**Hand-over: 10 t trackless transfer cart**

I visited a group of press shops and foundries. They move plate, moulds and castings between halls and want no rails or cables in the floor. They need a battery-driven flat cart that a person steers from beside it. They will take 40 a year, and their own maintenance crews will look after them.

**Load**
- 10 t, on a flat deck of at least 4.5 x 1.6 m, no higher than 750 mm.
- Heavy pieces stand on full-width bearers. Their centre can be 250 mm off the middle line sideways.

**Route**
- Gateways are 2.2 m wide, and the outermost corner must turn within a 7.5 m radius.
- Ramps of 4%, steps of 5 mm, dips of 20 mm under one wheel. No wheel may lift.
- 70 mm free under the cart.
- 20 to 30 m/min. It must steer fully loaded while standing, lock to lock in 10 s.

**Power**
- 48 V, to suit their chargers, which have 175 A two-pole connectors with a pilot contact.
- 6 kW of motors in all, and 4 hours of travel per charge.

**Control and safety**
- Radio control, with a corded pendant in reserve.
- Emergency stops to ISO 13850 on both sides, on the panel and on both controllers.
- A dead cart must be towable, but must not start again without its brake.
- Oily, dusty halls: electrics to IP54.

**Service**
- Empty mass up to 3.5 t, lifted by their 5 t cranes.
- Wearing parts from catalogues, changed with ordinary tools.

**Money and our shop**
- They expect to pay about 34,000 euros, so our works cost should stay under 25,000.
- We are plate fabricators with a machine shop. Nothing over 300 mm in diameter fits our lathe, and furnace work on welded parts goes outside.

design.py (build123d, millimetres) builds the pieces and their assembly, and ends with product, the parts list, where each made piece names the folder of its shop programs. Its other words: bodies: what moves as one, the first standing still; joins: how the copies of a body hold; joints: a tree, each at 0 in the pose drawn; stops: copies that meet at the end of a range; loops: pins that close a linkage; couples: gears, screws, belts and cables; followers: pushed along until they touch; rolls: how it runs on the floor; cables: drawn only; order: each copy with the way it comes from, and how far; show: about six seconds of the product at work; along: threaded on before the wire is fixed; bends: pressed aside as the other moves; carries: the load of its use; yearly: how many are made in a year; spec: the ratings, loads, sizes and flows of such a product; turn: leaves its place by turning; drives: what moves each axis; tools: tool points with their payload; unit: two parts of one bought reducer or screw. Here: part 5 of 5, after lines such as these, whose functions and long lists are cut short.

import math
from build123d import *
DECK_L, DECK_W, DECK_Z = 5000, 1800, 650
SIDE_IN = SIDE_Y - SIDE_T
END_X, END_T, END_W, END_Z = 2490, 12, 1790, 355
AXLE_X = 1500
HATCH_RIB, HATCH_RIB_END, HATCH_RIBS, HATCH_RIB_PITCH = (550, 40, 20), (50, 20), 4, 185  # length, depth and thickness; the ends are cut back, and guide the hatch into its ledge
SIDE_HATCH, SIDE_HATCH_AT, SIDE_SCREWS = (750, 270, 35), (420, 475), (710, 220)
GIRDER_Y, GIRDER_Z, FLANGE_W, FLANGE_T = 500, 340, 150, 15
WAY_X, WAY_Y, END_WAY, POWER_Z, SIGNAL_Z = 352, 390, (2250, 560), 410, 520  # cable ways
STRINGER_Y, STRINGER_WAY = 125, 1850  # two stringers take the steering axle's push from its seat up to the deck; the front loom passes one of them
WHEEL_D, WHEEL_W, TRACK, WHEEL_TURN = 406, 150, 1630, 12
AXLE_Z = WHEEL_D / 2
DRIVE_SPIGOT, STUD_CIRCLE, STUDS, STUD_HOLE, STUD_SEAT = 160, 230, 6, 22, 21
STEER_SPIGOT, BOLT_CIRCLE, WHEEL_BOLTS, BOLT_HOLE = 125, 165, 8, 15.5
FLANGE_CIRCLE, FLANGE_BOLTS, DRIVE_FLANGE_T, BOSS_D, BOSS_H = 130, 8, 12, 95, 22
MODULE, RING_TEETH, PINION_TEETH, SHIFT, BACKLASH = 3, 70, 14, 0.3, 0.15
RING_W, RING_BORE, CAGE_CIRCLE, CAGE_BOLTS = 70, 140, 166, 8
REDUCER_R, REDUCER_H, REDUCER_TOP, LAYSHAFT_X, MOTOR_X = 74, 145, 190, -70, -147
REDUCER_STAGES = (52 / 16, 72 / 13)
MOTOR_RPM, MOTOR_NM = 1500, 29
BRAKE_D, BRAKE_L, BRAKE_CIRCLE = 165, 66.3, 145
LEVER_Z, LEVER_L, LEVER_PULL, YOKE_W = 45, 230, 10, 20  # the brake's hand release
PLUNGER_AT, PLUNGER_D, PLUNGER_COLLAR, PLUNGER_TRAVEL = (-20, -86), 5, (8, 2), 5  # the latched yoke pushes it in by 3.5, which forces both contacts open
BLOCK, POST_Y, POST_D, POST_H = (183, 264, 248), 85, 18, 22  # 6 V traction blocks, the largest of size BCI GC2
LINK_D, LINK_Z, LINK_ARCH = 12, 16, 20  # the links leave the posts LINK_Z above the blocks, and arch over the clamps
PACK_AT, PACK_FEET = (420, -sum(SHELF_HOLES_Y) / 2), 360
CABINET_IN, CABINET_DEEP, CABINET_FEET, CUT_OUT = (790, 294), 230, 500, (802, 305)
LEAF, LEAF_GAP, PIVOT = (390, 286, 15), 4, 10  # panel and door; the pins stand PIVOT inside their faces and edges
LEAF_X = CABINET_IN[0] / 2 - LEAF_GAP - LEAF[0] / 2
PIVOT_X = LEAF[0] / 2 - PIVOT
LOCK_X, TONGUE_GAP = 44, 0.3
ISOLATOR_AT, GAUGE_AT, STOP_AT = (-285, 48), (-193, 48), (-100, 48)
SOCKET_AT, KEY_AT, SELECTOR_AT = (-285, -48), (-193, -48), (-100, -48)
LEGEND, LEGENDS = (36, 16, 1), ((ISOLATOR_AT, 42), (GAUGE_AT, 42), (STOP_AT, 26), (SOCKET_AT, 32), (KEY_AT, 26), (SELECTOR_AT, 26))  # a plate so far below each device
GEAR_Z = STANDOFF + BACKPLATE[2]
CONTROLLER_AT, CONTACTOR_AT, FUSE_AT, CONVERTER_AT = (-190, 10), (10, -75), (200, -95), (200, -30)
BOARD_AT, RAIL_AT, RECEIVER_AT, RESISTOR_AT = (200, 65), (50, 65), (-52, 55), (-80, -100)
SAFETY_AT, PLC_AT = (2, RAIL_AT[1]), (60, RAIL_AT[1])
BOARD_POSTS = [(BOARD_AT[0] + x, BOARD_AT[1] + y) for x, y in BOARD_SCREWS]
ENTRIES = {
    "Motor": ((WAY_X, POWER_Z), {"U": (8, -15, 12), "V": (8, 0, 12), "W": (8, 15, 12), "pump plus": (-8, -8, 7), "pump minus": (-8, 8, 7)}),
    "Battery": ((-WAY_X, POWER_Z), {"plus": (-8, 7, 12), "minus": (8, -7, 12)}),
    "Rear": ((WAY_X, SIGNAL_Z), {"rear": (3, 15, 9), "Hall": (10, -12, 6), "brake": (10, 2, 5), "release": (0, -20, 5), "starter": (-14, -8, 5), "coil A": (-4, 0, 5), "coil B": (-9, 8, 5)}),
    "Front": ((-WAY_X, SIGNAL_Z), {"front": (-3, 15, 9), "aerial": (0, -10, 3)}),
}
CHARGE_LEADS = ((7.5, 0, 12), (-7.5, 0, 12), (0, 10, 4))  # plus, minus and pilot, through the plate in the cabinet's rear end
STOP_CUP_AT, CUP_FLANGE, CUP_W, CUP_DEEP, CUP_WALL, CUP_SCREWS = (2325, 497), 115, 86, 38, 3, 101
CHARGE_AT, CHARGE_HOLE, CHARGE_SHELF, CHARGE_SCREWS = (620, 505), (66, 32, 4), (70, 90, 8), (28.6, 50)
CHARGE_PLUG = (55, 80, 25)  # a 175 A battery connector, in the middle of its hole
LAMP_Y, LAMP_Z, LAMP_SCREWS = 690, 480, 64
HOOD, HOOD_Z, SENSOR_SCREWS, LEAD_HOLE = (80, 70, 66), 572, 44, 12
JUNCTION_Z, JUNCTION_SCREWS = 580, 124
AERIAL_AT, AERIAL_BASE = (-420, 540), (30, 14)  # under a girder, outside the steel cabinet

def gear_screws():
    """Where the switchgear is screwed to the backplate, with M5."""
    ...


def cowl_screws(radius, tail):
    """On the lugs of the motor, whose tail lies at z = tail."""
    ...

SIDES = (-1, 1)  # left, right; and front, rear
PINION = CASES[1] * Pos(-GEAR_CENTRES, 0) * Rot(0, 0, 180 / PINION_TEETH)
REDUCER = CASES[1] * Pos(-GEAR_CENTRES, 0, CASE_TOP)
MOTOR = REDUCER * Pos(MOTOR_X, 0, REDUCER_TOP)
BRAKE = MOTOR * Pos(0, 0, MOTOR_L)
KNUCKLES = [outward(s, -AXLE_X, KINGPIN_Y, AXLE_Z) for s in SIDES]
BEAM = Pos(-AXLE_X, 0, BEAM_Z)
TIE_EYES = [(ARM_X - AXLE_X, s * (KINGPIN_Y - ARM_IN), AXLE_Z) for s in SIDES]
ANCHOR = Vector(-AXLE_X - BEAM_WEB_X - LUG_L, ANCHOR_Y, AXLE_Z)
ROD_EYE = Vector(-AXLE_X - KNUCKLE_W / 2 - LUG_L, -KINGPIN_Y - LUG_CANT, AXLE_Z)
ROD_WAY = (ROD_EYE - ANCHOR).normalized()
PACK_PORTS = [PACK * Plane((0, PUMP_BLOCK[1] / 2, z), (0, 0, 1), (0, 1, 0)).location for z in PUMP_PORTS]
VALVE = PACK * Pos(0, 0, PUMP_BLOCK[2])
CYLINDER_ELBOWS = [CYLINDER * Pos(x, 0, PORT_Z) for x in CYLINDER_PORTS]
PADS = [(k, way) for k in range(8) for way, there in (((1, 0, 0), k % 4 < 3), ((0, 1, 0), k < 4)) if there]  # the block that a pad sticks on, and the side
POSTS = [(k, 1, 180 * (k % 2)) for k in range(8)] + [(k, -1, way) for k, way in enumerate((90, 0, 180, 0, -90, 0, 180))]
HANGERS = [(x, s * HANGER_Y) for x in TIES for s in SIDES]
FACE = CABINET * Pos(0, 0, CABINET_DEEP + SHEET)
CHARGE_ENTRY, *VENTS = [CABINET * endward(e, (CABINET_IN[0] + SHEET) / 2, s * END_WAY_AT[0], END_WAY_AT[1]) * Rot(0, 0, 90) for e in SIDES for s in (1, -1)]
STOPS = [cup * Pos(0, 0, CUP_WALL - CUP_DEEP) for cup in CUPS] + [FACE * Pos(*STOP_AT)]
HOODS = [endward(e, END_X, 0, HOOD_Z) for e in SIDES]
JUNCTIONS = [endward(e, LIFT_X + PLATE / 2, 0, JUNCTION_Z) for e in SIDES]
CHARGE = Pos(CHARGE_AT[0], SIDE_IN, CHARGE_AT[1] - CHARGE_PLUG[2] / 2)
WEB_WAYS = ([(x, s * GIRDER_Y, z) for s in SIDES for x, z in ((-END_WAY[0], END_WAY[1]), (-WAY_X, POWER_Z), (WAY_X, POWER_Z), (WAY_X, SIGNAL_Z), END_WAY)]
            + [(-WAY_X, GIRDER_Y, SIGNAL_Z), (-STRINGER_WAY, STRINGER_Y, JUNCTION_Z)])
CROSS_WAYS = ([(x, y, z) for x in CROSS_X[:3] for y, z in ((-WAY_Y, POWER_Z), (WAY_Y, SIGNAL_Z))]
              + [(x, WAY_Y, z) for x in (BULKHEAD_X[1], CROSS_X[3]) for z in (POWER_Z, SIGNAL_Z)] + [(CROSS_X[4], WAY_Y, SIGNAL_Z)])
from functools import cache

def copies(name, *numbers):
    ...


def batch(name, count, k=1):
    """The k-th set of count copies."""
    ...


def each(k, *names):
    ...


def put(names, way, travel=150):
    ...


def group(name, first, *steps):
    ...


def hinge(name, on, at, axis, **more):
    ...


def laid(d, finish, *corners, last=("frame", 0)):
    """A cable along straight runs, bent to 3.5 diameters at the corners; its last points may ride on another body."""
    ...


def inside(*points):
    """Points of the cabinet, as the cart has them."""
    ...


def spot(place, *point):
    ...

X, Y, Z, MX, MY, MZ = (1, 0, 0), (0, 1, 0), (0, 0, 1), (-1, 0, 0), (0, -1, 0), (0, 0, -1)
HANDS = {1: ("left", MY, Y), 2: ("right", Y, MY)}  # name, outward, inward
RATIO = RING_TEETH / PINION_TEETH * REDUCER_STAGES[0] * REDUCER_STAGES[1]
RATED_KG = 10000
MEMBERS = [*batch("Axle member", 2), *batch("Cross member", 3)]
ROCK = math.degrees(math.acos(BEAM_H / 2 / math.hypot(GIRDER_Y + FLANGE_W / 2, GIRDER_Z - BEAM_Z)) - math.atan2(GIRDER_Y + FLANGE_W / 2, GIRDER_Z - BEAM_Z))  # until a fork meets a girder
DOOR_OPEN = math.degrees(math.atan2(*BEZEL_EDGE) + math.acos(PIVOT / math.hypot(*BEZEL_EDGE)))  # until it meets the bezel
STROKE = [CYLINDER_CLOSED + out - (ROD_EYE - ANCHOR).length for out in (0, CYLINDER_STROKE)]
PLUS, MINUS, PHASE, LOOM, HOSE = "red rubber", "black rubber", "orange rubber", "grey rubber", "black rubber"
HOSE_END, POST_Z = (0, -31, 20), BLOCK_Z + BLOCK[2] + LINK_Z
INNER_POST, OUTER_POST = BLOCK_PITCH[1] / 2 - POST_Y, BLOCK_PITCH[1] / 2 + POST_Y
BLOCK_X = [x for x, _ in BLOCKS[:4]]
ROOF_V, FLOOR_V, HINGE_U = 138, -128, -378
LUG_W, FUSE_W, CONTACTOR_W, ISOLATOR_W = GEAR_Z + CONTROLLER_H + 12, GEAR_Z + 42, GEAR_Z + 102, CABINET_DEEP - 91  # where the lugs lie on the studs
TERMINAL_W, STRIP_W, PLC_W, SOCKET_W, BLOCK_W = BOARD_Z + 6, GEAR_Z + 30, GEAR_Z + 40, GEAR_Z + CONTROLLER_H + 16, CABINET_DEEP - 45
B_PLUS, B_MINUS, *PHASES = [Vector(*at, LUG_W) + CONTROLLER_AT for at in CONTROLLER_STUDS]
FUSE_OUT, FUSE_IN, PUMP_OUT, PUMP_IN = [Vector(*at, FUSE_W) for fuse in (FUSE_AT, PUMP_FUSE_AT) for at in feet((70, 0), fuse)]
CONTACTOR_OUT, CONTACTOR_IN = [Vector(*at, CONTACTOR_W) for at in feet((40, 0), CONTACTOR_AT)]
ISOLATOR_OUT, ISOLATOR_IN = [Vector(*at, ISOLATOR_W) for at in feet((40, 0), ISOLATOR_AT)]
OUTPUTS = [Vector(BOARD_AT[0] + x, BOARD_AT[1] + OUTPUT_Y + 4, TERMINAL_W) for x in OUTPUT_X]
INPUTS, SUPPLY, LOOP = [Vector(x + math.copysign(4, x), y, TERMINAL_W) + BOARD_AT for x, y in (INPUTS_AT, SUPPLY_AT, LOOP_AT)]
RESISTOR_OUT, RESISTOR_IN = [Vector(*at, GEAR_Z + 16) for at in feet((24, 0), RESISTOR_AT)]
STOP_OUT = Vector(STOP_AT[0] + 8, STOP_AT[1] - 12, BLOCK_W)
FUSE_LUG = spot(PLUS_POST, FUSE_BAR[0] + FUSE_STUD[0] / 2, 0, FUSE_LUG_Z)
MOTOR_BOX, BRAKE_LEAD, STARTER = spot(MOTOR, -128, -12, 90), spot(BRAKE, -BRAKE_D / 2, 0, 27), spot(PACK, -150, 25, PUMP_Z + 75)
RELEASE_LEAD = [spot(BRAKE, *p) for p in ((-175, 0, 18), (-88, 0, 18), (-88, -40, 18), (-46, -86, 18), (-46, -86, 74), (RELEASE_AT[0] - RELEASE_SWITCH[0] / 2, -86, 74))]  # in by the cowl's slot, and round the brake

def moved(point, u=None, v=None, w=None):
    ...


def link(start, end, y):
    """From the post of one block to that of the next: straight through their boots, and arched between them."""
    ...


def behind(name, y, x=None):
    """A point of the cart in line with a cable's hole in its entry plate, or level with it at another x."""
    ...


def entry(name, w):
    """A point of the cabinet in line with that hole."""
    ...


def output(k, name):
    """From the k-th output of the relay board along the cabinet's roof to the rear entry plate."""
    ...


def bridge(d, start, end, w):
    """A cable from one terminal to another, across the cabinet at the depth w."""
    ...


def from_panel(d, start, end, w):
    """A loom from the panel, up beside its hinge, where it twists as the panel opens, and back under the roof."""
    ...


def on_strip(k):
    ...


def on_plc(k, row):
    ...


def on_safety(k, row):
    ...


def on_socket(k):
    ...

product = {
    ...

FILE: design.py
    "joints": [
        hinge("differential", "frame", (AXLE_X, 0, AXLE_Z), Y),
        hinge("pinion", "frame", PINION.position, Y),
        hinge("layshaft", "frame", spot(REDUCER, LAYSHAFT_X, 0, REDUCER_H / 2), Y),
        hinge("motor", "frame", MOTOR.position, Y),
        hinge("brake lever", "frame", spot(BRAKE, 0, 0, LEVER_Z), MZ, range=[0, LEVER_PULL], holds_by=["Brake coil-1", "Brake lever-1"]),
        {"name": "release switch", "type": "slide", "on": "frame", "moves": "plunger", "at": list(spot(BRAKE, *PLUNGER_AT, BRAKE_L)), "axis": list(Y), "range": [0, PLUNGER_TRAVEL]},
        *[hinge(f"{hand} drive wheel", "frame", (AXLE_X, out[1] * TRACK / 2, AXLE_Z), Y) for hand, out, _ in HANDS.values()],
        # the floor rocks the beam, against the buffers
        hinge("steering beam", "frame", BEAM.position, X, range=[-ROCK, ROCK], holds_by="load"),
        # the cylinder and the tie rod turn the knuckles; the piston bottoms at each lock, so the relief pressure never loads the arms
        hinge("left knuckle", "steering beam", KNUCKLES[0].position, Z),
        hinge("right knuckle", "steering beam", KNUCKLES[1].position, Z),
        *[hinge(f"{hand} steered wheel", f"{hand} knuckle", (-AXLE_X, out[1] * TRACK / 2, AXLE_Z), Y) for hand, out, _ in HANDS.values()],
        # both ends of the tie rod are balls, which swing in one plane
        hinge("tie rod", "left knuckle", TIE_EYES[0], Z),
        hinge("cylinder", "steering beam", ANCHOR, Z),
        {"name": "steer", "type": "slide", "on": "cylinder", "moves": "piston", "at": list(ROD_EYE), "axis": list(ROD_WAY), "range": STROKE},
        # the tongue opens upward, so its weight keeps it shut
        hinge("lock", "door", spot(FACE, LOCK_X, 0, 0), MY, range=[0, 90], holds_by=["Lock body-1", "Lock spindle-1"]),
        hinge("door", "frame", spot(FACE, LEAF_X + PIVOT_X, 0, -PIVOT), Z, range=[0, DOOR_OPEN], after={"lock": 90}, holds_by="hand"),
    ],
    "stops": [
        {"joint": "steering beam", "at": -ROCK, "between": ["Axle fork-1", "Bottom flange-1"]},
        {"joint": "steering beam", "at": ROCK, "between": ["Axle fork-2", "Bottom flange-2"]},
        *[{"joint": "steer", "at": end, "between": ["Cylinder rod-1", "Cylinder barrel-1"]} for end in STROKE],
        *[{"joint": "release switch", "at": end, "between": ["Switch plunger-1", "Release switch-1"]} for end in (0, PLUNGER_TRAVEL)],
        {"joint": "door", "at": 0, "between": ["Cabinet door-1", "Panel tab-1"]},
        {"joint": "door", "at": DOOR_OPEN, "between": ["Cabinet door-1", "Bezel-1"]},
    ],
    "bends": [*[[f"Axle buffer-{k}", f"Buffer seat-{k}"] for k in HANDS], *[[seal, face] for seal in ("Panel seal-1", "Door seal-1") for face in ("Seal frame-1", "Mullion-1")]],
    "followers": [{"joint": "release switch", "between": ["Switch plunger-1", "Brake lever-1"], "toward": -1}],
    "loops": [
        {"between": ["piston", "left knuckle"], "at": list(ROD_EYE), "axis": list(Z)},
        {"between": ["tie rod", "right knuckle"], "at": list(TIE_EYES[1]), "axis": list(Z)},
    ],
    "couples": [
        *[{"follows": f"{hand} drive wheel", "drive": "differential", "ratio": 1, "between": [f"Side gear-{k}", "Spider gear-1"], "unit": True} for k, (hand, *_) in HANDS.items()],
        {"follows": "pinion", "drive": "differential", "ratio": -RING_TEETH / PINION_TEETH, "between": ["Pinion shaft-1", "Ring gear-1"]},
        {"follows": "layshaft", "drive": "pinion", "ratio": -REDUCER_STAGES[0], "between": ["Reducer layshaft-1", "Reducer output-1"], "unit": True},
        {"follows": "motor", "drive": "layshaft", "ratio": -REDUCER_STAGES[1], "between": ["Reducer input-1", "Reducer layshaft-1"], "unit": True},
    ],
    "rolls": {"along": list(X), "driven_by": "left drive wheel",
              "wheels": [[f"{hand} {kind} wheel", f"Tyre-{k + n}"] for n, kind in ((0, "drive"), (2, "steered")) for k, (hand, *_) in HANDS.items()]},
    "drives": [
        # the gearing passes 92%, and the controller gives twice the rated current for a start
        {"joint": "differential", "by": ["Motor stator-1", "Motor rotor-1"], "rated": round(0.92 * RATIO * MOTOR_NM), "peak": round(1.84 * RATIO * MOTOR_NM), "speed": round(6 * MOTOR_RPM / RATIO), "brake": True},
        # at 120 bar it pulls with rated and pushes with peak; the pilot check valves hold it in place of a brake
        {"joint": "steer", "by": ["Cylinder barrel-1", "Cylinder rod-1"], "rated": 25800, "peak": 37400, "speed": 29, "brake": True},
    ],
    "tools": [{"on": "Deck-1", "at": [0, 0, DECK_Z], "payload_kg": RATED_KG}],
    # the rated load is spread over the deck, or stands on bearers across both girders; the 45 kN tyres want its centre within 300 of the middle line
    "carries": [{"on": ["Deck-1"], "newtons": round(9.81 * RATED_KG)}],
    # Rails
    #   48 V, 250 Ah: battery, 250 A fuse on its post, isolator, 200 A main fuse, main contactor, motor controller, in 35 mm2; the charge connector lies behind the main fuse, in 35 mm2 too
    #   precharge: 100 ohm across the contactor fills the controller in 3 s; the PLC closes the contactor when the controller, awake on its key line, reports ready
    #   48 V, 60 A: from behind the contactor through the pump fuse to the pump's start contactor, in 10 mm2
    #   24 V, 10 A: the converter, behind the main fuse, supplies the relay board, and through it PLC, safety relay, receiver and sensors; its input fuse guards the key line too
    # Loads and inputs
    #   travel motor, 107 A and 214 A at a start: motor controller, three 35 mm2 cores; its Hall sensors: the controller's socket, a screened cable
    #   contactor coil 0.6 A, brake 2.1 A, pump start 0.6 A, two valve coils 1.3 A, lamps 0.5 A: relays K1 to K6, which the PLC drives, a two-core cable each
    #   obstacle sensors: the front and rear looms, terminal strip, PLC; pendant buttons, receiver, the safety relay's signal contact and the charge connector's pilot contact: PLC
    #   selector: the receiver's mode input, and on to the PLC; it only chooses whose travel buttons count, and switches no stop
    # Stop circuit
    #   in both modes, both channels of the safety relay run in series through key switch, panel stop, pendant socket, both side stops, the brake's release switch and the receiver's stop relay
    #   at the socket they pass the pendant's stop button, or the bridging plug when the pendant is unplugged; an empty socket stops the cart
    #   the receiver's relay opens at the handset's stop button in both modes, and at a lost link when radio is chosen
    #   the release switch is open while the brake's lever is latched, so that the cart can't be started without its brake
    #   one contact of the safety relay feeds K1 to K5, the other enables the controller: a stop cuts the drives twice and sets the brake, and the PLC drops its outputs
    #   the safety relay stays off until the key is turned to start, through the contactor's mirror contact; the PLC then waits for all buttons to be let go
    # A cable of several cores is one line; lugs, plugs and the ties at each grommet are left out
    "cables": [
        # the eight blocks in series
        *[link(BLOCK_X[k], BLOCK_X[k + 1], s * y) for s in SIDES for k, y in enumerate((OUTER_POST, INNER_POST, OUTER_POST))],
        laid(LINK_D, MINUS, (BLOCK_X[0], POST_D / 2 - INNER_POST, POST_Z), (BLOCK_X[0], INNER_POST - POST_D / 2, POST_Z)),
        # both leads of the isolator lie loose along the cabinet's floor, and follow the panel as it opens
        laid(12, PLUS, FUSE_LUG, moved(FUSE_LUG, u=-20), behind("plus", INNER_POST, -20), behind("plus", WAY_Y, -20), behind("plus", WAY_Y),
             *inside(entry("plus", 150), moved(entry("plus", 150), v=FLOOR_V), moved(ISOLATOR_IN, v=FLOOR_V, w=150), ISOLATOR_IN - (4, 4))),

        laid(12, PLUS, *inside(ISOLATOR_OUT + (4, -4), moved(ISOLATOR_OUT, v=FLOOR_V, w=132), moved(FUSE_IN, v=FLOOR_V, w=132), FUSE_IN - (4, 4))),
        laid(12, PLUS, *inside(FUSE_OUT, FUSE_OUT - (40, 0), CONTACTOR_IN + (45, 0), CONTACTOR_IN)),
        laid(12, MINUS, (BLOCK_X[3] + POST_D / 2, -INNER_POST, POST_Z), (10, -INNER_POST, POST_Z), behind("minus", -INNER_POST, 10), behind("minus", WAY_Y + 20, 10), behind("minus", WAY_Y + 20),
             *inside(entry("minus", LUG_W), B_MINUS + (4, 0))),
        laid(12, PLUS, *inside(CONTACTOR_OUT, CONTACTOR_OUT - (40, 0), B_PLUS + (4, 0))),
        *[laid(12, PHASE, *inside(stud - (4, 0), entry(name, LUG_W)), behind(name, WAY_Y), behind(name, WAY_Y, 990 + dz),
               moved(MOTOR_BOX + (0, 0, dz), u=990 + dz), MOTOR_BOX + (0, 0, dz)) for stud, name, dz in zip(PHASES, "UVW", (-13, 0, 13))],
        # precharge and key line
        laid(3, PLUS, *inside(CONTACTOR_IN - (4, 4), moved(CONTACTOR_IN - (4, 0), v=-112), moved(RESISTOR_IN, v=-112, w=CONTACTOR_W), RESISTOR_IN)),
        laid(3, PLUS, *inside(RESISTOR_OUT, moved(RESISTOR_OUT, w=LUG_W - 5), B_PLUS + (3, -3, -5))),
        bridge(3, (CONVERTER_AT[0] - 55, CONVERTER_AT[1], GEAR_Z + 40), on_socket(1) + Vector(8, -8), 106),
        # pump
        laid(7, PLUS, *inside(B_PLUS - (0, 4), moved(B_PLUS, v=PUMP_IN.Y), PUMP_IN)),
        laid(7, PLUS, *inside(PUMP_OUT, PUMP_OUT - (60, 0), entry("pump plus", FUSE_W)), behind("pump plus", -580), STARTER + (18, 60), STARTER + (18, 0)),
        laid(7, MINUS, *inside(B_MINUS + (0, 4, -5), B_MINUS + (0, 30, -5), (-330, 30, LUG_W - 5), (-330, 30, 32), entry("pump minus", 32)), behind("pump minus", -560), STARTER + (-18, 60), STARTER - (18, 0)),
        # charge connector
        *[laid(d, finish, spot(CHARGE, dx, -CHARGE_PLUG[1], CHARGE_PLUG[2] / 2 + dz), moved(spot(CHARGE_ENTRY, dy, dz, 0), u=CHARGE_AT[0] + dx), spot(CHARGE_ENTRY, dy, dz, -22), *inside(*rest))
          for (dy, dz, d), (finish, dx, rest) in zip(CHARGE_LEADS, (
              (PLUS, -13, [(-330, 30, 118), (-60, -24, 120), CONTACTOR_IN + (-4, 50), CONTACTOR_IN + (-4, 4)]),
              (MINUS, 13, [(-330, 36, LUG_W + 7), (-230, 28, LUG_W + 8), B_MINUS + (-3, 3, 8)]),
              (LOOM, 0, [(-375, 128, 116), moved(on_plc(0, 1), v=128, w=116), on_plc(0, 1)])))],
        # 24 V
        laid(3, PLUS, *inside(FUSE_OUT + (4, 4), moved(FUSE_OUT + (4, 0), v=-71), (118, -71, TERMINAL_W), (118, -45, TERMINAL_W), (CONVERTER_AT[0] - 65, -45, TERMINAL_W))),
        laid(3, MINUS, *inside(B_MINUS + (3, -3, -5), B_MINUS + (30, -20, -5), (-60, -20, TERMINAL_W), (CONVERTER_AT[0] - 65, -20, TERMINAL_W))),
        laid(6, LOOM, *inside((CONVERTER_AT[0] + 65, -20, TERMINAL_W), (305, -20, TERMINAL_W), moved(SUPPLY, u=305), SUPPLY)),
        laid(7, LOOM, *inside(moved(INPUTS, u=PLC_AT[0] + 45), INPUTS)),
        laid(6, LOOM, *inside((RECEIVER_AT[0] + 20, 18, GEAR_Z + 45), (RECEIVER_AT[0] + 20, 8, 90), moved(on_plc(-2, -1), v=8, w=90), on_plc(-2, -1))),
        bridge(6, on_plc(0, -1), on_socket(1), 140),
        laid(5, LOOM, *inside(on_strip(5), moved(on_strip(5), v=122, w=80), moved(on_plc(-2, 1), v=122, w=80), on_plc(-2, 1))),
        # aerial
        laid(3, MINUS, *inside((RECEIVER_AT[0] + 20, RECEIVER_AT[1] + 35, GEAR_Z + 55), (RECEIVER_AT[0] + 20, RECEIVER_AT[1] + 35, 150), entry("aerial", 150)),
             behind("aerial", 615), moved(behind("aerial", 615), w=GIRDER_Z - 6), (AERIAL_AT[0], 615, GIRDER_Z - 6), (AERIAL_AT[0], AERIAL_AT[1] + AERIAL_BASE[0] / 2, GIRDER_Z - 6)),
        # panel: gauge, the pendant's buttons, the selector's signal, and the stop circuit from key switch to panel stop to pendant socket
        laid(3, LOOM, *inside((*GAUGE_AT, BLOCK_W + 2), (*GAUGE_AT, 172), (GAUGE_AT[0], 100, 190), (HINGE_U + 20, 100, 190), (HINGE_U + 20, 100, 132), moved(on_socket(0), v=100, w=120), on_socket(0))),
        from_panel(8, (*SOCKET_AT, CABINET_DEEP - 20), on_plc(2, 1), 178),
        from_panel(4, (*SELECTOR_AT, BLOCK_W), (RECEIVER_AT[0], RECEIVER_AT[1] + 44, GEAR_Z + 45), 169),
        from_panel(7, (KEY_AT[0], KEY_AT[1] - 12, BLOCK_W), on_safety(0, 2), 160),
        bridge(5, (KEY_AT[0], KEY_AT[1] + 12, BLOCK_W), (*STOP_AT, BLOCK_W), 165),
        laid(5, LOOM, *inside(STOP_OUT, moved(STOP_OUT, w=162), moved(STOP_OUT, v=-90, w=172), (SOCKET_AT[0], -90, 172), (SOCKET_AT[0], SOCKET_AT[1] - 9, CABINET_DEEP - 20))),
        # safety relay: by the terminal strip to the side stops and the release switch; to the receiver, the relay board, the PLC, the controller and the contactor's mirror contact
        bridge(5, on_safety(-1, 2), on_strip(3), 130),
        laid(5, LOOM, *inside(on_strip(-6), moved(on_strip(-6), w=70), entry("release", 70)), behind("release", WAY_Y), behind("release", WAY_Y, RELEASE_LEAD[0].X),
             moved(RELEASE_LEAD[0], v=WAY_Y, w=290), moved(RELEASE_LEAD[0], w=290), *RELEASE_LEAD),
        bridge(4, on_safety(-1, 1), (RECEIVER_AT[0] - 20, RECEIVER_AT[1] + 40, GEAR_Z + 45), 123),
        laid(4, LOOM, *inside(LOOP, moved(LOOP, u=295), moved(LOOP, u=295, w=125), moved(on_safety(1, 1), w=125), on_safety(1, 1))),
        bridge(4, on_safety(1, -1), on_plc(-1, -1), 124),
        bridge(4, on_safety(-1, -1), on_socket(1) + Vector(-11, -8), 124),
        laid(4, LOOM, *inside(on_safety(0, -2), moved(on_safety(0, -2), w=136), (*CONTACTOR_AT, 136) + Vector(0, 20), (*CONTACTOR_AT, GEAR_Z + 90) + Vector(0, 20))),
        # outputs
        laid(4, LOOM, *inside(OUTPUTS[0], OUTPUTS[0] + (0, 18), (116, OUTPUTS[0].Y + 18, GEAR_Z + 8), (116, CONTACTOR_AT[1] + 15, GEAR_Z + 8), (CONTACTOR_AT[0] + 30, CONTACTOR_AT[1] + 15, GEAR_Z + 8))),
        laid(5, LOOM, *output(1, "brake"), behind("brake", WAY_Y + 15), behind("brake", WAY_Y + 15, 1040), (1040, WAY_Y + 15, 290), moved(BRAKE_LEAD, u=1040, w=290), moved(BRAKE_LEAD, u=1040), BRAKE_LEAD),
        laid(5, LOOM, *output(2, "starter"), behind("starter", PACK_AT[1]), behind("starter", PACK_AT[1], STARTER.X), (STARTER.X, PACK_AT[1], STARTER.Z + 20)),
        *[laid(5, LOOM, *output(k, name), behind(name, coil.Y), behind(name, coil.Y, coil.X), coil)
          for k, name, coil in ((3, "coil A", spot(VALVE, 0, 70, 41)), (4, "coil B", spot(VALVE, 0, -70, 41)))],
        laid(5, LOOM, *inside(OUTPUTS[5], moved(OUTPUTS[5], v=ROOF_V + 3, w=72), moved(on_strip(1), v=ROOF_V + 3, w=72), moved(on_strip(1), w=72), on_strip(1))),
        laid(6, LOOM, *inside(on_socket(-1), moved(on_socket(-1), w=124), entry("Hall", 124)), behind("Hall", WAY_Y - 12), behind("Hall", WAY_Y - 12, 1040),
             MOTOR_BOX + (-70, -30), MOTOR_BOX - (0, 30)),
        # front and rear looms, and from their junction boxes to sensor, lamps and stop button
        *[cable for e, name, box, hood, stop, k in zip(SIDES, ("front", "rear"), JUNCTIONS, HOODS, STOPS, (-2, -5)) for cable in (
            laid(9, LOOM, *inside(on_strip(k), moved(on_strip(k), w=92 - 6 * e), *[(-100, 128, 98), (200, 128, 98)] * (e < 0), entry(name, 92 - 6 * e)), behind(name, WAY_Y),
                 behind(name, WAY_Y, e * (AXLE_X + 150)), (e * STRINGER_WAY, WAY_Y, JUNCTION_Z), (e * STRINGER_WAY, 0, JUNCTION_Z), box.position),
            laid(5, LOOM, spot(box, 0, HOOD_Z - JUNCTION_Z, 50), spot(hood, 0, 0, CUP_WALL)),
            laid(5, LOOM, spot(box, 40, -10, 50), (e * (END_WAY[0] - 8), e * 40, JUNCTION_Z - 10), (e * (END_WAY[0] - 8), e * 720, JUNCTION_Z - 10), moved(stop.position, v=e * 720), spot(stop, 0, 0, -48)),
            *[laid(5, LOOM, spot(box, e * s * 25, END_WAY[1] - JUNCTION_Z, 50), (e * END_WAY[0], s * 25, END_WAY[1]), (e * END_WAY[0], s * LAMP_Y, END_WAY[1]), (e * END_WAY[0], s * LAMP_Y, LAMP_Z),
                   (e * END_X, s * LAMP_Y, LAMP_Z)) for s in SIDES])],
        # two hoses DN 6, each with a slack loop to the cylinder
        *[laid(14, HOSE, spot(port, *HOSE_END), moved(spot(port, *HOSE_END), u=200), moved(spot(port, *HOSE_END), u=100, w=z), moved(spot(port, *HOSE_END), u=-WAY_X, w=z), (-WAY_X, -WAY_Y, z),
               (loop, -WAY_Y, z), moved(spot(elbow, *HOSE_END), u=loop, v=-WAY_Y), spot(elbow, 0, -100, HOSE_END[2]), spot(elbow, *HOSE_END), last=("cylinder", 2))
          for port, elbow, z, loop in zip(PACK_PORTS, CYLINDER_ELBOWS, (POWER_Z - 8, POWER_Z + 8), (-1850, -1880))],
    ],
    "order": [
        # the frame is welded on the deck, upside down
        {"put": ["Deck-1"]},
        put("Deck ledge-1", MZ),
        put(batch("Top flange", 2), MZ),
        put([*MEMBERS, *batch("End member", 2)], MZ, 320),
        put([*batch("Girder web", 2), *batch("Stringer", 2)], MZ, 320),
        put([*batch("Bulkhead", 2), *batch("Outrigger", 4)], MZ, 320),
        put(["Steering seat-1", *batch("Bottom flange", 2)], MZ, 200),
        *[step for k, (hand, *_) in HANDS.items() for step in (group(f"{hand} post", f"Buffer post-{k}", put(f"Buffer plate-{k}", MZ)), put(f"@{hand} post", MZ, 320))],
        put([*batch("Drive seat", 2), *batch("Lifting gusset", 4)], MZ, 380),
        put(batch("Lifting rib", 4), MZ, 380),
        put("End plate-1", MX),
        put("End plate-2", X),
        put(batch("Towing eye", 2), MX),
        put(batch("Towing eye", 2, 2), X),
        group("hatch side", "Hatch side-1", put("Side ledge-1", Y), put(batch("Lifting doubler", 2), MY)),
        group("cabinet side", "Cabinet side-1", put("Charge shelf-1", MY), put(batch("Lifting doubler", 2, 2), Y)),
        put("@hatch side", MY),
        put("@cabinet side", Y, 200),
        put(batch("Shelf bracket", 4), MZ),
        group("battery rack", "Battery tray-1", put("Battery bearer-1", MZ), put([*batch("Side packing", 2), *batch("End packing", 2)], Z)),
        put("@battery rack", MZ),
        put("Battery bearer-2", MZ),
        put(batch("Hanger spacer", 4), X, 80),
        put(batch("Hanger bolt", 4), MZ),
        *[{"put": [f"Hanger nut-{k}"], "path": [[0, 0, 30], [100, -math.copysign(100, y), 0], [0, 0, -200]]} for k, (_, y) in enumerate(HANGERS, 1)],
        *[put(each(k, "Axle buffer", "Buffer stud"), MZ, 200) for k in HANDS],
        put(batch("Grommet", len(WEB_WAYS)), Y, 30),
        put(batch("Grommet", len(WEB_WAYS + CROSS_WAYS))[len(WEB_WAYS):], X, 30),

        # drive axle; the cups are pressed into each open case half, on an anvil under its boss, and the cones onto cage and pinion, so the case closes without force
        *[step for k, (hand, out, inward) in HANDS.items() for step in (
            group(f"{hand} housing", f"Case half-{k}", put(f"Axle tube-{k}", out), put(f"Axle saddle-{2 * k - 1}", out, 450), put(f"Axle saddle-{2 * k}", out, 450), put(f"Axle pad-{k}", Z),
                  put(each(k, "Cage shim", "Pinion shim"), inward), put(each(k, "Cage bearing cup", "Pinion bearing cup"), inward)),
            group(f"{hand} cage half", f"Cage half-{k}", put(f"Cage bearing cone-{k}", out)),
            group(f"{hand} half shaft", f"Half shaft-{k}", put(f"Drive flange-{k}", out), put(f"Shaft clip-{k}", out, 30), put(f"Flange cap-{k}", out)),
            group(f"{hand} drive hub", f"Drive hub-{k}", put(each(k, "Large hub bearing cup", "Large hub bearing cone"), inward), put(f"Drive hub seal-{k}", inward), put(f"Drive spacer-{k}", out), put(batch("Wheel stud", STUDS, k), inward)))],
        group("spider", "Cross pin-1", put("Spider gear-1", MX), put("Spider gear-2", X)),
        group("pinion", "Pinion shaft-1", *[put(f"Pinion bearing cone-{k}", out, 200) for k, (_, out, _) in HANDS.items()]),
        group("gears", "@left cage half", put("Side gear-1", Y), put("@spider", Y), put("Side gear-2", Y), put("Ring gear-1", Y), put("@right cage half", Y),
              put(batch("Cage bolt", CAGE_BOLTS), MY), put(batch("Cage nut", CAGE_BOLTS), Y), put("@pinion", MX)),
        group("drive axle", "@left housing", put(batch("Case dowel", 2), Y), put("@gears", Y, 250), put("@right housing", Y, 300),
              *[{"put": copies(name, *numbers), "path": [[0, 70 * s, 0], [0, 0, s * down]]} for name, s in (("Case bolt", -1), ("Case nut", 1)) for numbers, down in (((1, 2, 4, 6), -300), ((3, 5, 7), 300))],
              put(["End cover-1", "Drain plug-1"], MY, 60), put(["Input seal-1", "Breather-1"], Y, 120),
              put(each(1, "Reducer case", "Reducer output", "Reducer layshaft", "Reducer input"), Y, 90), put(batch("Reducer screw", 4), Y, 180),
              put(["Motor stator-1", "Motor rotor-1"], Y, 60), put(batch("Motor screw", 4), Y, 60), put(each(1, "Brake disc", "Brake plate", "Brake coil", "Brake lever", "Release switch", "Switch plunger"), Y),
              put(batch("Brake screw", 3), Y), put("Motor fan-1", Y), put("Fan cowl-1", Y, 200),
              *[put(f"Cowl screw-{k}", spot(MOTOR * place, 0, 0, 1) - (MOTOR * place).position, 30) for k, place in enumerate(cowl_screws(0, 0), 1)],
              *[step for k, (hand, out, _) in HANDS.items() for step in (
                  put(f"@{hand} drive hub", out, 200), put(f"Drive shim-{k}", out), put(each(k, "Hub bearing cup", "Hub bearing cone"), out), put(f"Tube washer-{k}", out), put(f"Tube nut-{k}", out),
                  put(f"@{hand} half shaft", out, 900), put(batch("Flange bolt", FLANGE_BOLTS, k), out))]),

        # steering axle
        group("left knuckle", "Knuckle-1", put(batch("Tie arm", 2), X), put(batch("Cylinder lug", 2, 2), MX)),
        group("right knuckle", "Knuckle-2", put(batch("Tie arm", 2, 2), X)),
        *[group(f"{hand} steered hub", f"Steered hub-{k}", put(each(k + 2, "Hub bearing cup", "Hub bearing cone"), inward), put(f"Steered hub seal-{k}", inward), put(f"Steered spacer-{k}", out))
          for k, (hand, out, inward) in HANDS.items()],
        *[group(f"{hand} rod end", each(k, "Rod end", "Rod end ball"), put(f"Tie rod nut-{k}", inward)) for k, (hand, _, inward) in HANDS.items()],
        group("tie rod", "Tie rod-1", put("@left rod end", MY), put("@right rod end", Y)),
        *[group(f"pivot bracket {k}", f"Pivot bracket-{k}", put(f"Pin bush-{7 - k}", way), put(batch("Bracket dowel", 2, k), Z, 40)) for k, way in ((1, MX), (2, X))],
        group("steering axle", "Beam flange-1", put(batch("Beam web", 2), Z, 200), put("Pivot sleeve-1", X), put("Beam flange-2", Z), put("Axle fork-1", MY), put("Axle fork-2", Y), put(batch("Cylinder lug", 2), MX),
              put(copies("Pin bush", 1, 3), Z), put(copies("Pin bush", 2, 4), MZ),
              *[step for k, (hand, out, _) in HANDS.items() for step in (
                  put(f"Thrust washer-{k}", out), put(f"@{hand} knuckle", out, 200), put(each(k, "Thrust race", "Thrust cover"), out), put(f"Kingpin-{k}", Z, 230), put(f"Lock pin-{k}", X, 300),
                  put(f"@{hand} steered hub", out, 200), put(f"Steered shim-{k}", out), put(each(k, "Small hub bearing cup", "Small hub bearing cone"), out), put(f"Spindle washer-{k}", out), put(f"Spindle nut-{k}", out), put(f"Hub cap-{k}", out),
                  group(f"{hand} stop", f"Stop bolt-{k}", put(f"Stop nut-{k}", MX)), put(f"@{hand} stop", X, 60))],
              put("Kingpin-3", X, 250), put("Lock pin-3", Z, 200), put("Thrust washer-3", X), put("Thrust washer-4", MX), put("@pivot bracket 1", MX), put("@pivot bracket 2", X),
              *[step for k, way in enumerate((MZ, MZ, X, MX), 1) for step in (put(f"Pin cap-{k}", way, 40), put([f"Grease nipple-{k}", *batch("Cap screw", 2, k)], way, 40))],
              put(batch("Buffer seat", 2), Z, 40), put(batch("Seat screw", 4), Z, 40), put(copies("Grease nipple", 5, 6), MX, 40),
              put("@tie rod", X), put(batch("Ball spacer", 4), X), put(batch("Ball bolt", 2), Z), put(batch("Ball washer", 2), MZ), put(batch("Ball nut", 2), MZ),
              put(["Cylinder barrel-1", "Cylinder rod-1"], MX), put(batch("Clevis pin", 2), Z), put(batch("Circlip", 2), MZ, 30), put(batch("Hose elbow", 2), Z, 40)),

        # axles and wheels go under the frame
        put("@drive axle", MZ, 300),
        put("@steering axle", MZ, 300),
        put(batch("Washer", 12), MZ, 300),
        put([*batch("Axle bolt", 8), *batch("Bracket bolt", 4)], MZ, 320),
        *[step for k, (hand, out, _) in HANDS.items() for step in (
            group(f"{hand} drive wheel", f"Drive wheel-{k}", put(each(k, "Tyre band", "Tyre"), out, 200)),
            group(f"{hand} steered wheel", f"Steered wheel-{k}", put(each(k + 2, "Tyre band", "Tyre"), out, 200)),
            put(f"@{hand} drive wheel", out, 250), put(f"@{hand} steered wheel", out, 250), put([*batch("Wheel nut", STUDS, k), *batch("Wheel bolt", WHEEL_BOLTS, k)], out))],

        # power pack, through the side hatch
        group("power pack", "Power pack-1", put("Pump motor-1", MX, 200), put(batch("Pump screw", 4), MX, 250), put("Steering valve-1", Z), put(batch("Valve screw", 4), Z),
              put(batch("Hose elbow", 2, 2), Y, 40)),
        {"put": ["@power pack"], "path": [[0, 0, 80], [0, -300, 0]]},

        # cabinet
        group("backplate", "Backplate-1", put(batch("Board standoff", len(BOARD_POSTS)), MY, 40), put(each(1, "Motor controller", "Main contactor", "Precharge resistor", "Main fuse", "Pump fuse", "Terminal strip", "Converter", "Radio receiver", "DIN rail", "Relay board"), Y),
              put([*batch("Gear screw", len(gear_screws())), *batch("Board screw", len(BOARD_POSTS))], Y), put(["PLC-1", "Safety relay-1"], Y)),
        group("panel", "Control panel-1", put(batch("Panel tab", 2), MY), put(["Battery gauge-1", "Pendant socket-1", *batch("Legend plate", len(LEGENDS))], Y),
              put(["Key switch-1", "Switch key-1"], Y), put(["Selector-1", "Selector grip-1"], Y), put(each(3, "Stop button", "Stop mushroom"), Y),
              put(["Isolator-1", "Gauge nut-1", "Socket nut-1", *copies("Contact block", 3, 4, 5)], MY), put(batch("Isolator screw", 2), Y), put(["Isolator knob-1", "Bridging plug-1"], Y), put("Panel seal-1", MY)),
        group("door", "Cabinet door-1", put(["Lock body-1", "Lock spindle-1"], Y), put("Lock nut-1", MY), put("Lock tongue-1", MY), put("Tongue screw-1", MY), put("Door seal-1", MY)),
        *[group(f"mullion lug {k}", f"Mullion lug-{k}", put(batch("Mullion nut", 2, k), MY, 30)) for k in HANDS],
        group("seal frame", "Seal frame-1", *[put(f"@mullion lug {k}", MY, 30) for k in HANDS]),
        group("mullion", "Mullion-1", put(batch("Tab standoff", 2), MY, 30)),
        group("cabinet", "Cabinet shell-1", put("Cabinet end-1", X), put("Cabinet end-2", MX), put("@seal frame", Y), put("Bezel-1", Y),
              put([*batch("Clinch nut", 4), *copies("Pin nut", 1, 3)], Z, 30), put(copies("Pin nut", 2, 4), MZ, 30),
              put([*batch("Plate standoff", 4), *[f"{name} entry-1" for name in ENTRIES]], MY, 40), put("Charge entry-1", X, 40),
              *[step for k, out in enumerate((X, MX, MX), 1) for step in (put(each(k, "Vent grille", "Vent filter"), out, 40), {"put": [f"Vent nut-{k}"], "path": [[-100 * out[0], 0, 0], [0, 200, 0]]})],
              put("@backplate", Y, 260), put(batch("Plate screw", 4), Y, 260), put("@mullion", Y, 60), put(batch("Mullion screw", 4), Y, 60),
              put("@panel", Y, 200), put(batch("Panel screw", 2), Y, 60),
              {"put": ["@door"], "turn": {"at": list(spot(FACE, LEAF_X - LEAF[0] / 2, 0, 0)), "axis": list(MZ), "angle": 15}, "path": [[-20, 5, 0], [0, 150, 0]]},
              put(batch("Leaf washer", 4), Y, 40), put(copies("Leaf washer", 5, 6), Y, 40), put(copies("Leaf pin", 1, 3), MZ, 30), put(copies("Leaf pin", 2, 4), Z, 30)),
        put("@cabinet", Y, 300),
        put(["Charge connector-1"], MY, 100),
        put(["Aerial-1", *batch("Shelf bolt", 8), *batch("Charge screw", 2)], MZ, 60),
        {"put": batch("Charge nut", 2), "path": [[0, 0, 25], [0, -150, 0], [0, 0, -400]]},

        # lamps, sensors and stop buttons
        *[step for k, (hand, out, inward) in HANDS.items() for step in (
            group(f"{hand} stop button", f"Stop cup-{k}", put(each(k, "Stop button", "Stop mushroom"), out), put(f"Contact block-{k}", inward)),
            put(f"@{hand} stop button", out), put(batch("Cup screw", 4, k), out))],
        *[step for k, out, inward in ((1, MX, X), (2, X, MX)) for step in (
            *[put(each(n, "Lamp base", "Lamp lens"), out) for n in (2 * k - 1, 2 * k)], put(f"Sensor hood-{k}", out), put(f"Obstacle sensor-{k}", out),
            put([*batch("Lamp screw", 4, k), *batch("Sensor screw", 2, k)], inward, 40), {"put": [f"Junction box-{k}"], "path": [[20 * out[0], 0, 0], [0, 0, -400]]}, put(batch("Box screw", 2, k), out, 40))],

        # battery and hatches
        put(batch("Battery rod", 4), Z, 430),
        put(batch("Battery nut", 4, 2), Z, 400),
        put(batch("Battery nut", 4), MZ, 60),
        *[step for k in range(8) for step in (put(f"Battery-{k + 1}", Z, 400), *[put(f"Block pad-{n}", way, 20) for n, (block, way) in enumerate(PADS, 1) if block == k])],
        put(batch("Battery clamp", 2), Z),
        put(batch("Clamp nut", 4), Z),
        put(["Battery fuse-1", "Fuse cover-1"], Z),
        put(batch("Terminal boot", len(POSTS)), Z),
        group("deck hatch", "Deck hatch-1", put(batch("Hatch rib", HATCH_RIBS), MZ), put(batch("Hatch plug", 2), Z)),
        put("@deck hatch", Z),
        put(batch("Deck screw", 4), Z),
        group("side hatch", "Side hatch-1", put(batch("Hatch hook", 2), Y)),
        {"put": ["@side hatch"], "turn": {"at": [0, -SIDE_IN, SIDE_HATCH_AT[1] - SIDE_HATCH[1] / 2], "axis": list(X), "angle": 10}, "path": [[0, -4, 23], [0, -150, 0]]},
        put(batch("Hatch screw", 4), MY),
        put(["Pendant-1", "Pendant cord-1"], Z),
        put(["Radio handset-1", "Radio bumper-1"], Z),
    ],
    "show": [
        {"move": {"differential": -360}, "seconds": 2},
        {"move": {"steer": STROKE[1]}, "seconds": 1},
        {"move": {"steer": STROKE[0]}, "seconds": 1.5},
        {"move": {"steer": 0}, "seconds": 0.7},
        {"move": {"differential": 0}, "seconds": 2},
    ],
    "spec": {"size": [None, DECK_W, None], "grams": 3000000, "volts": 48, "watts": 6000},
}
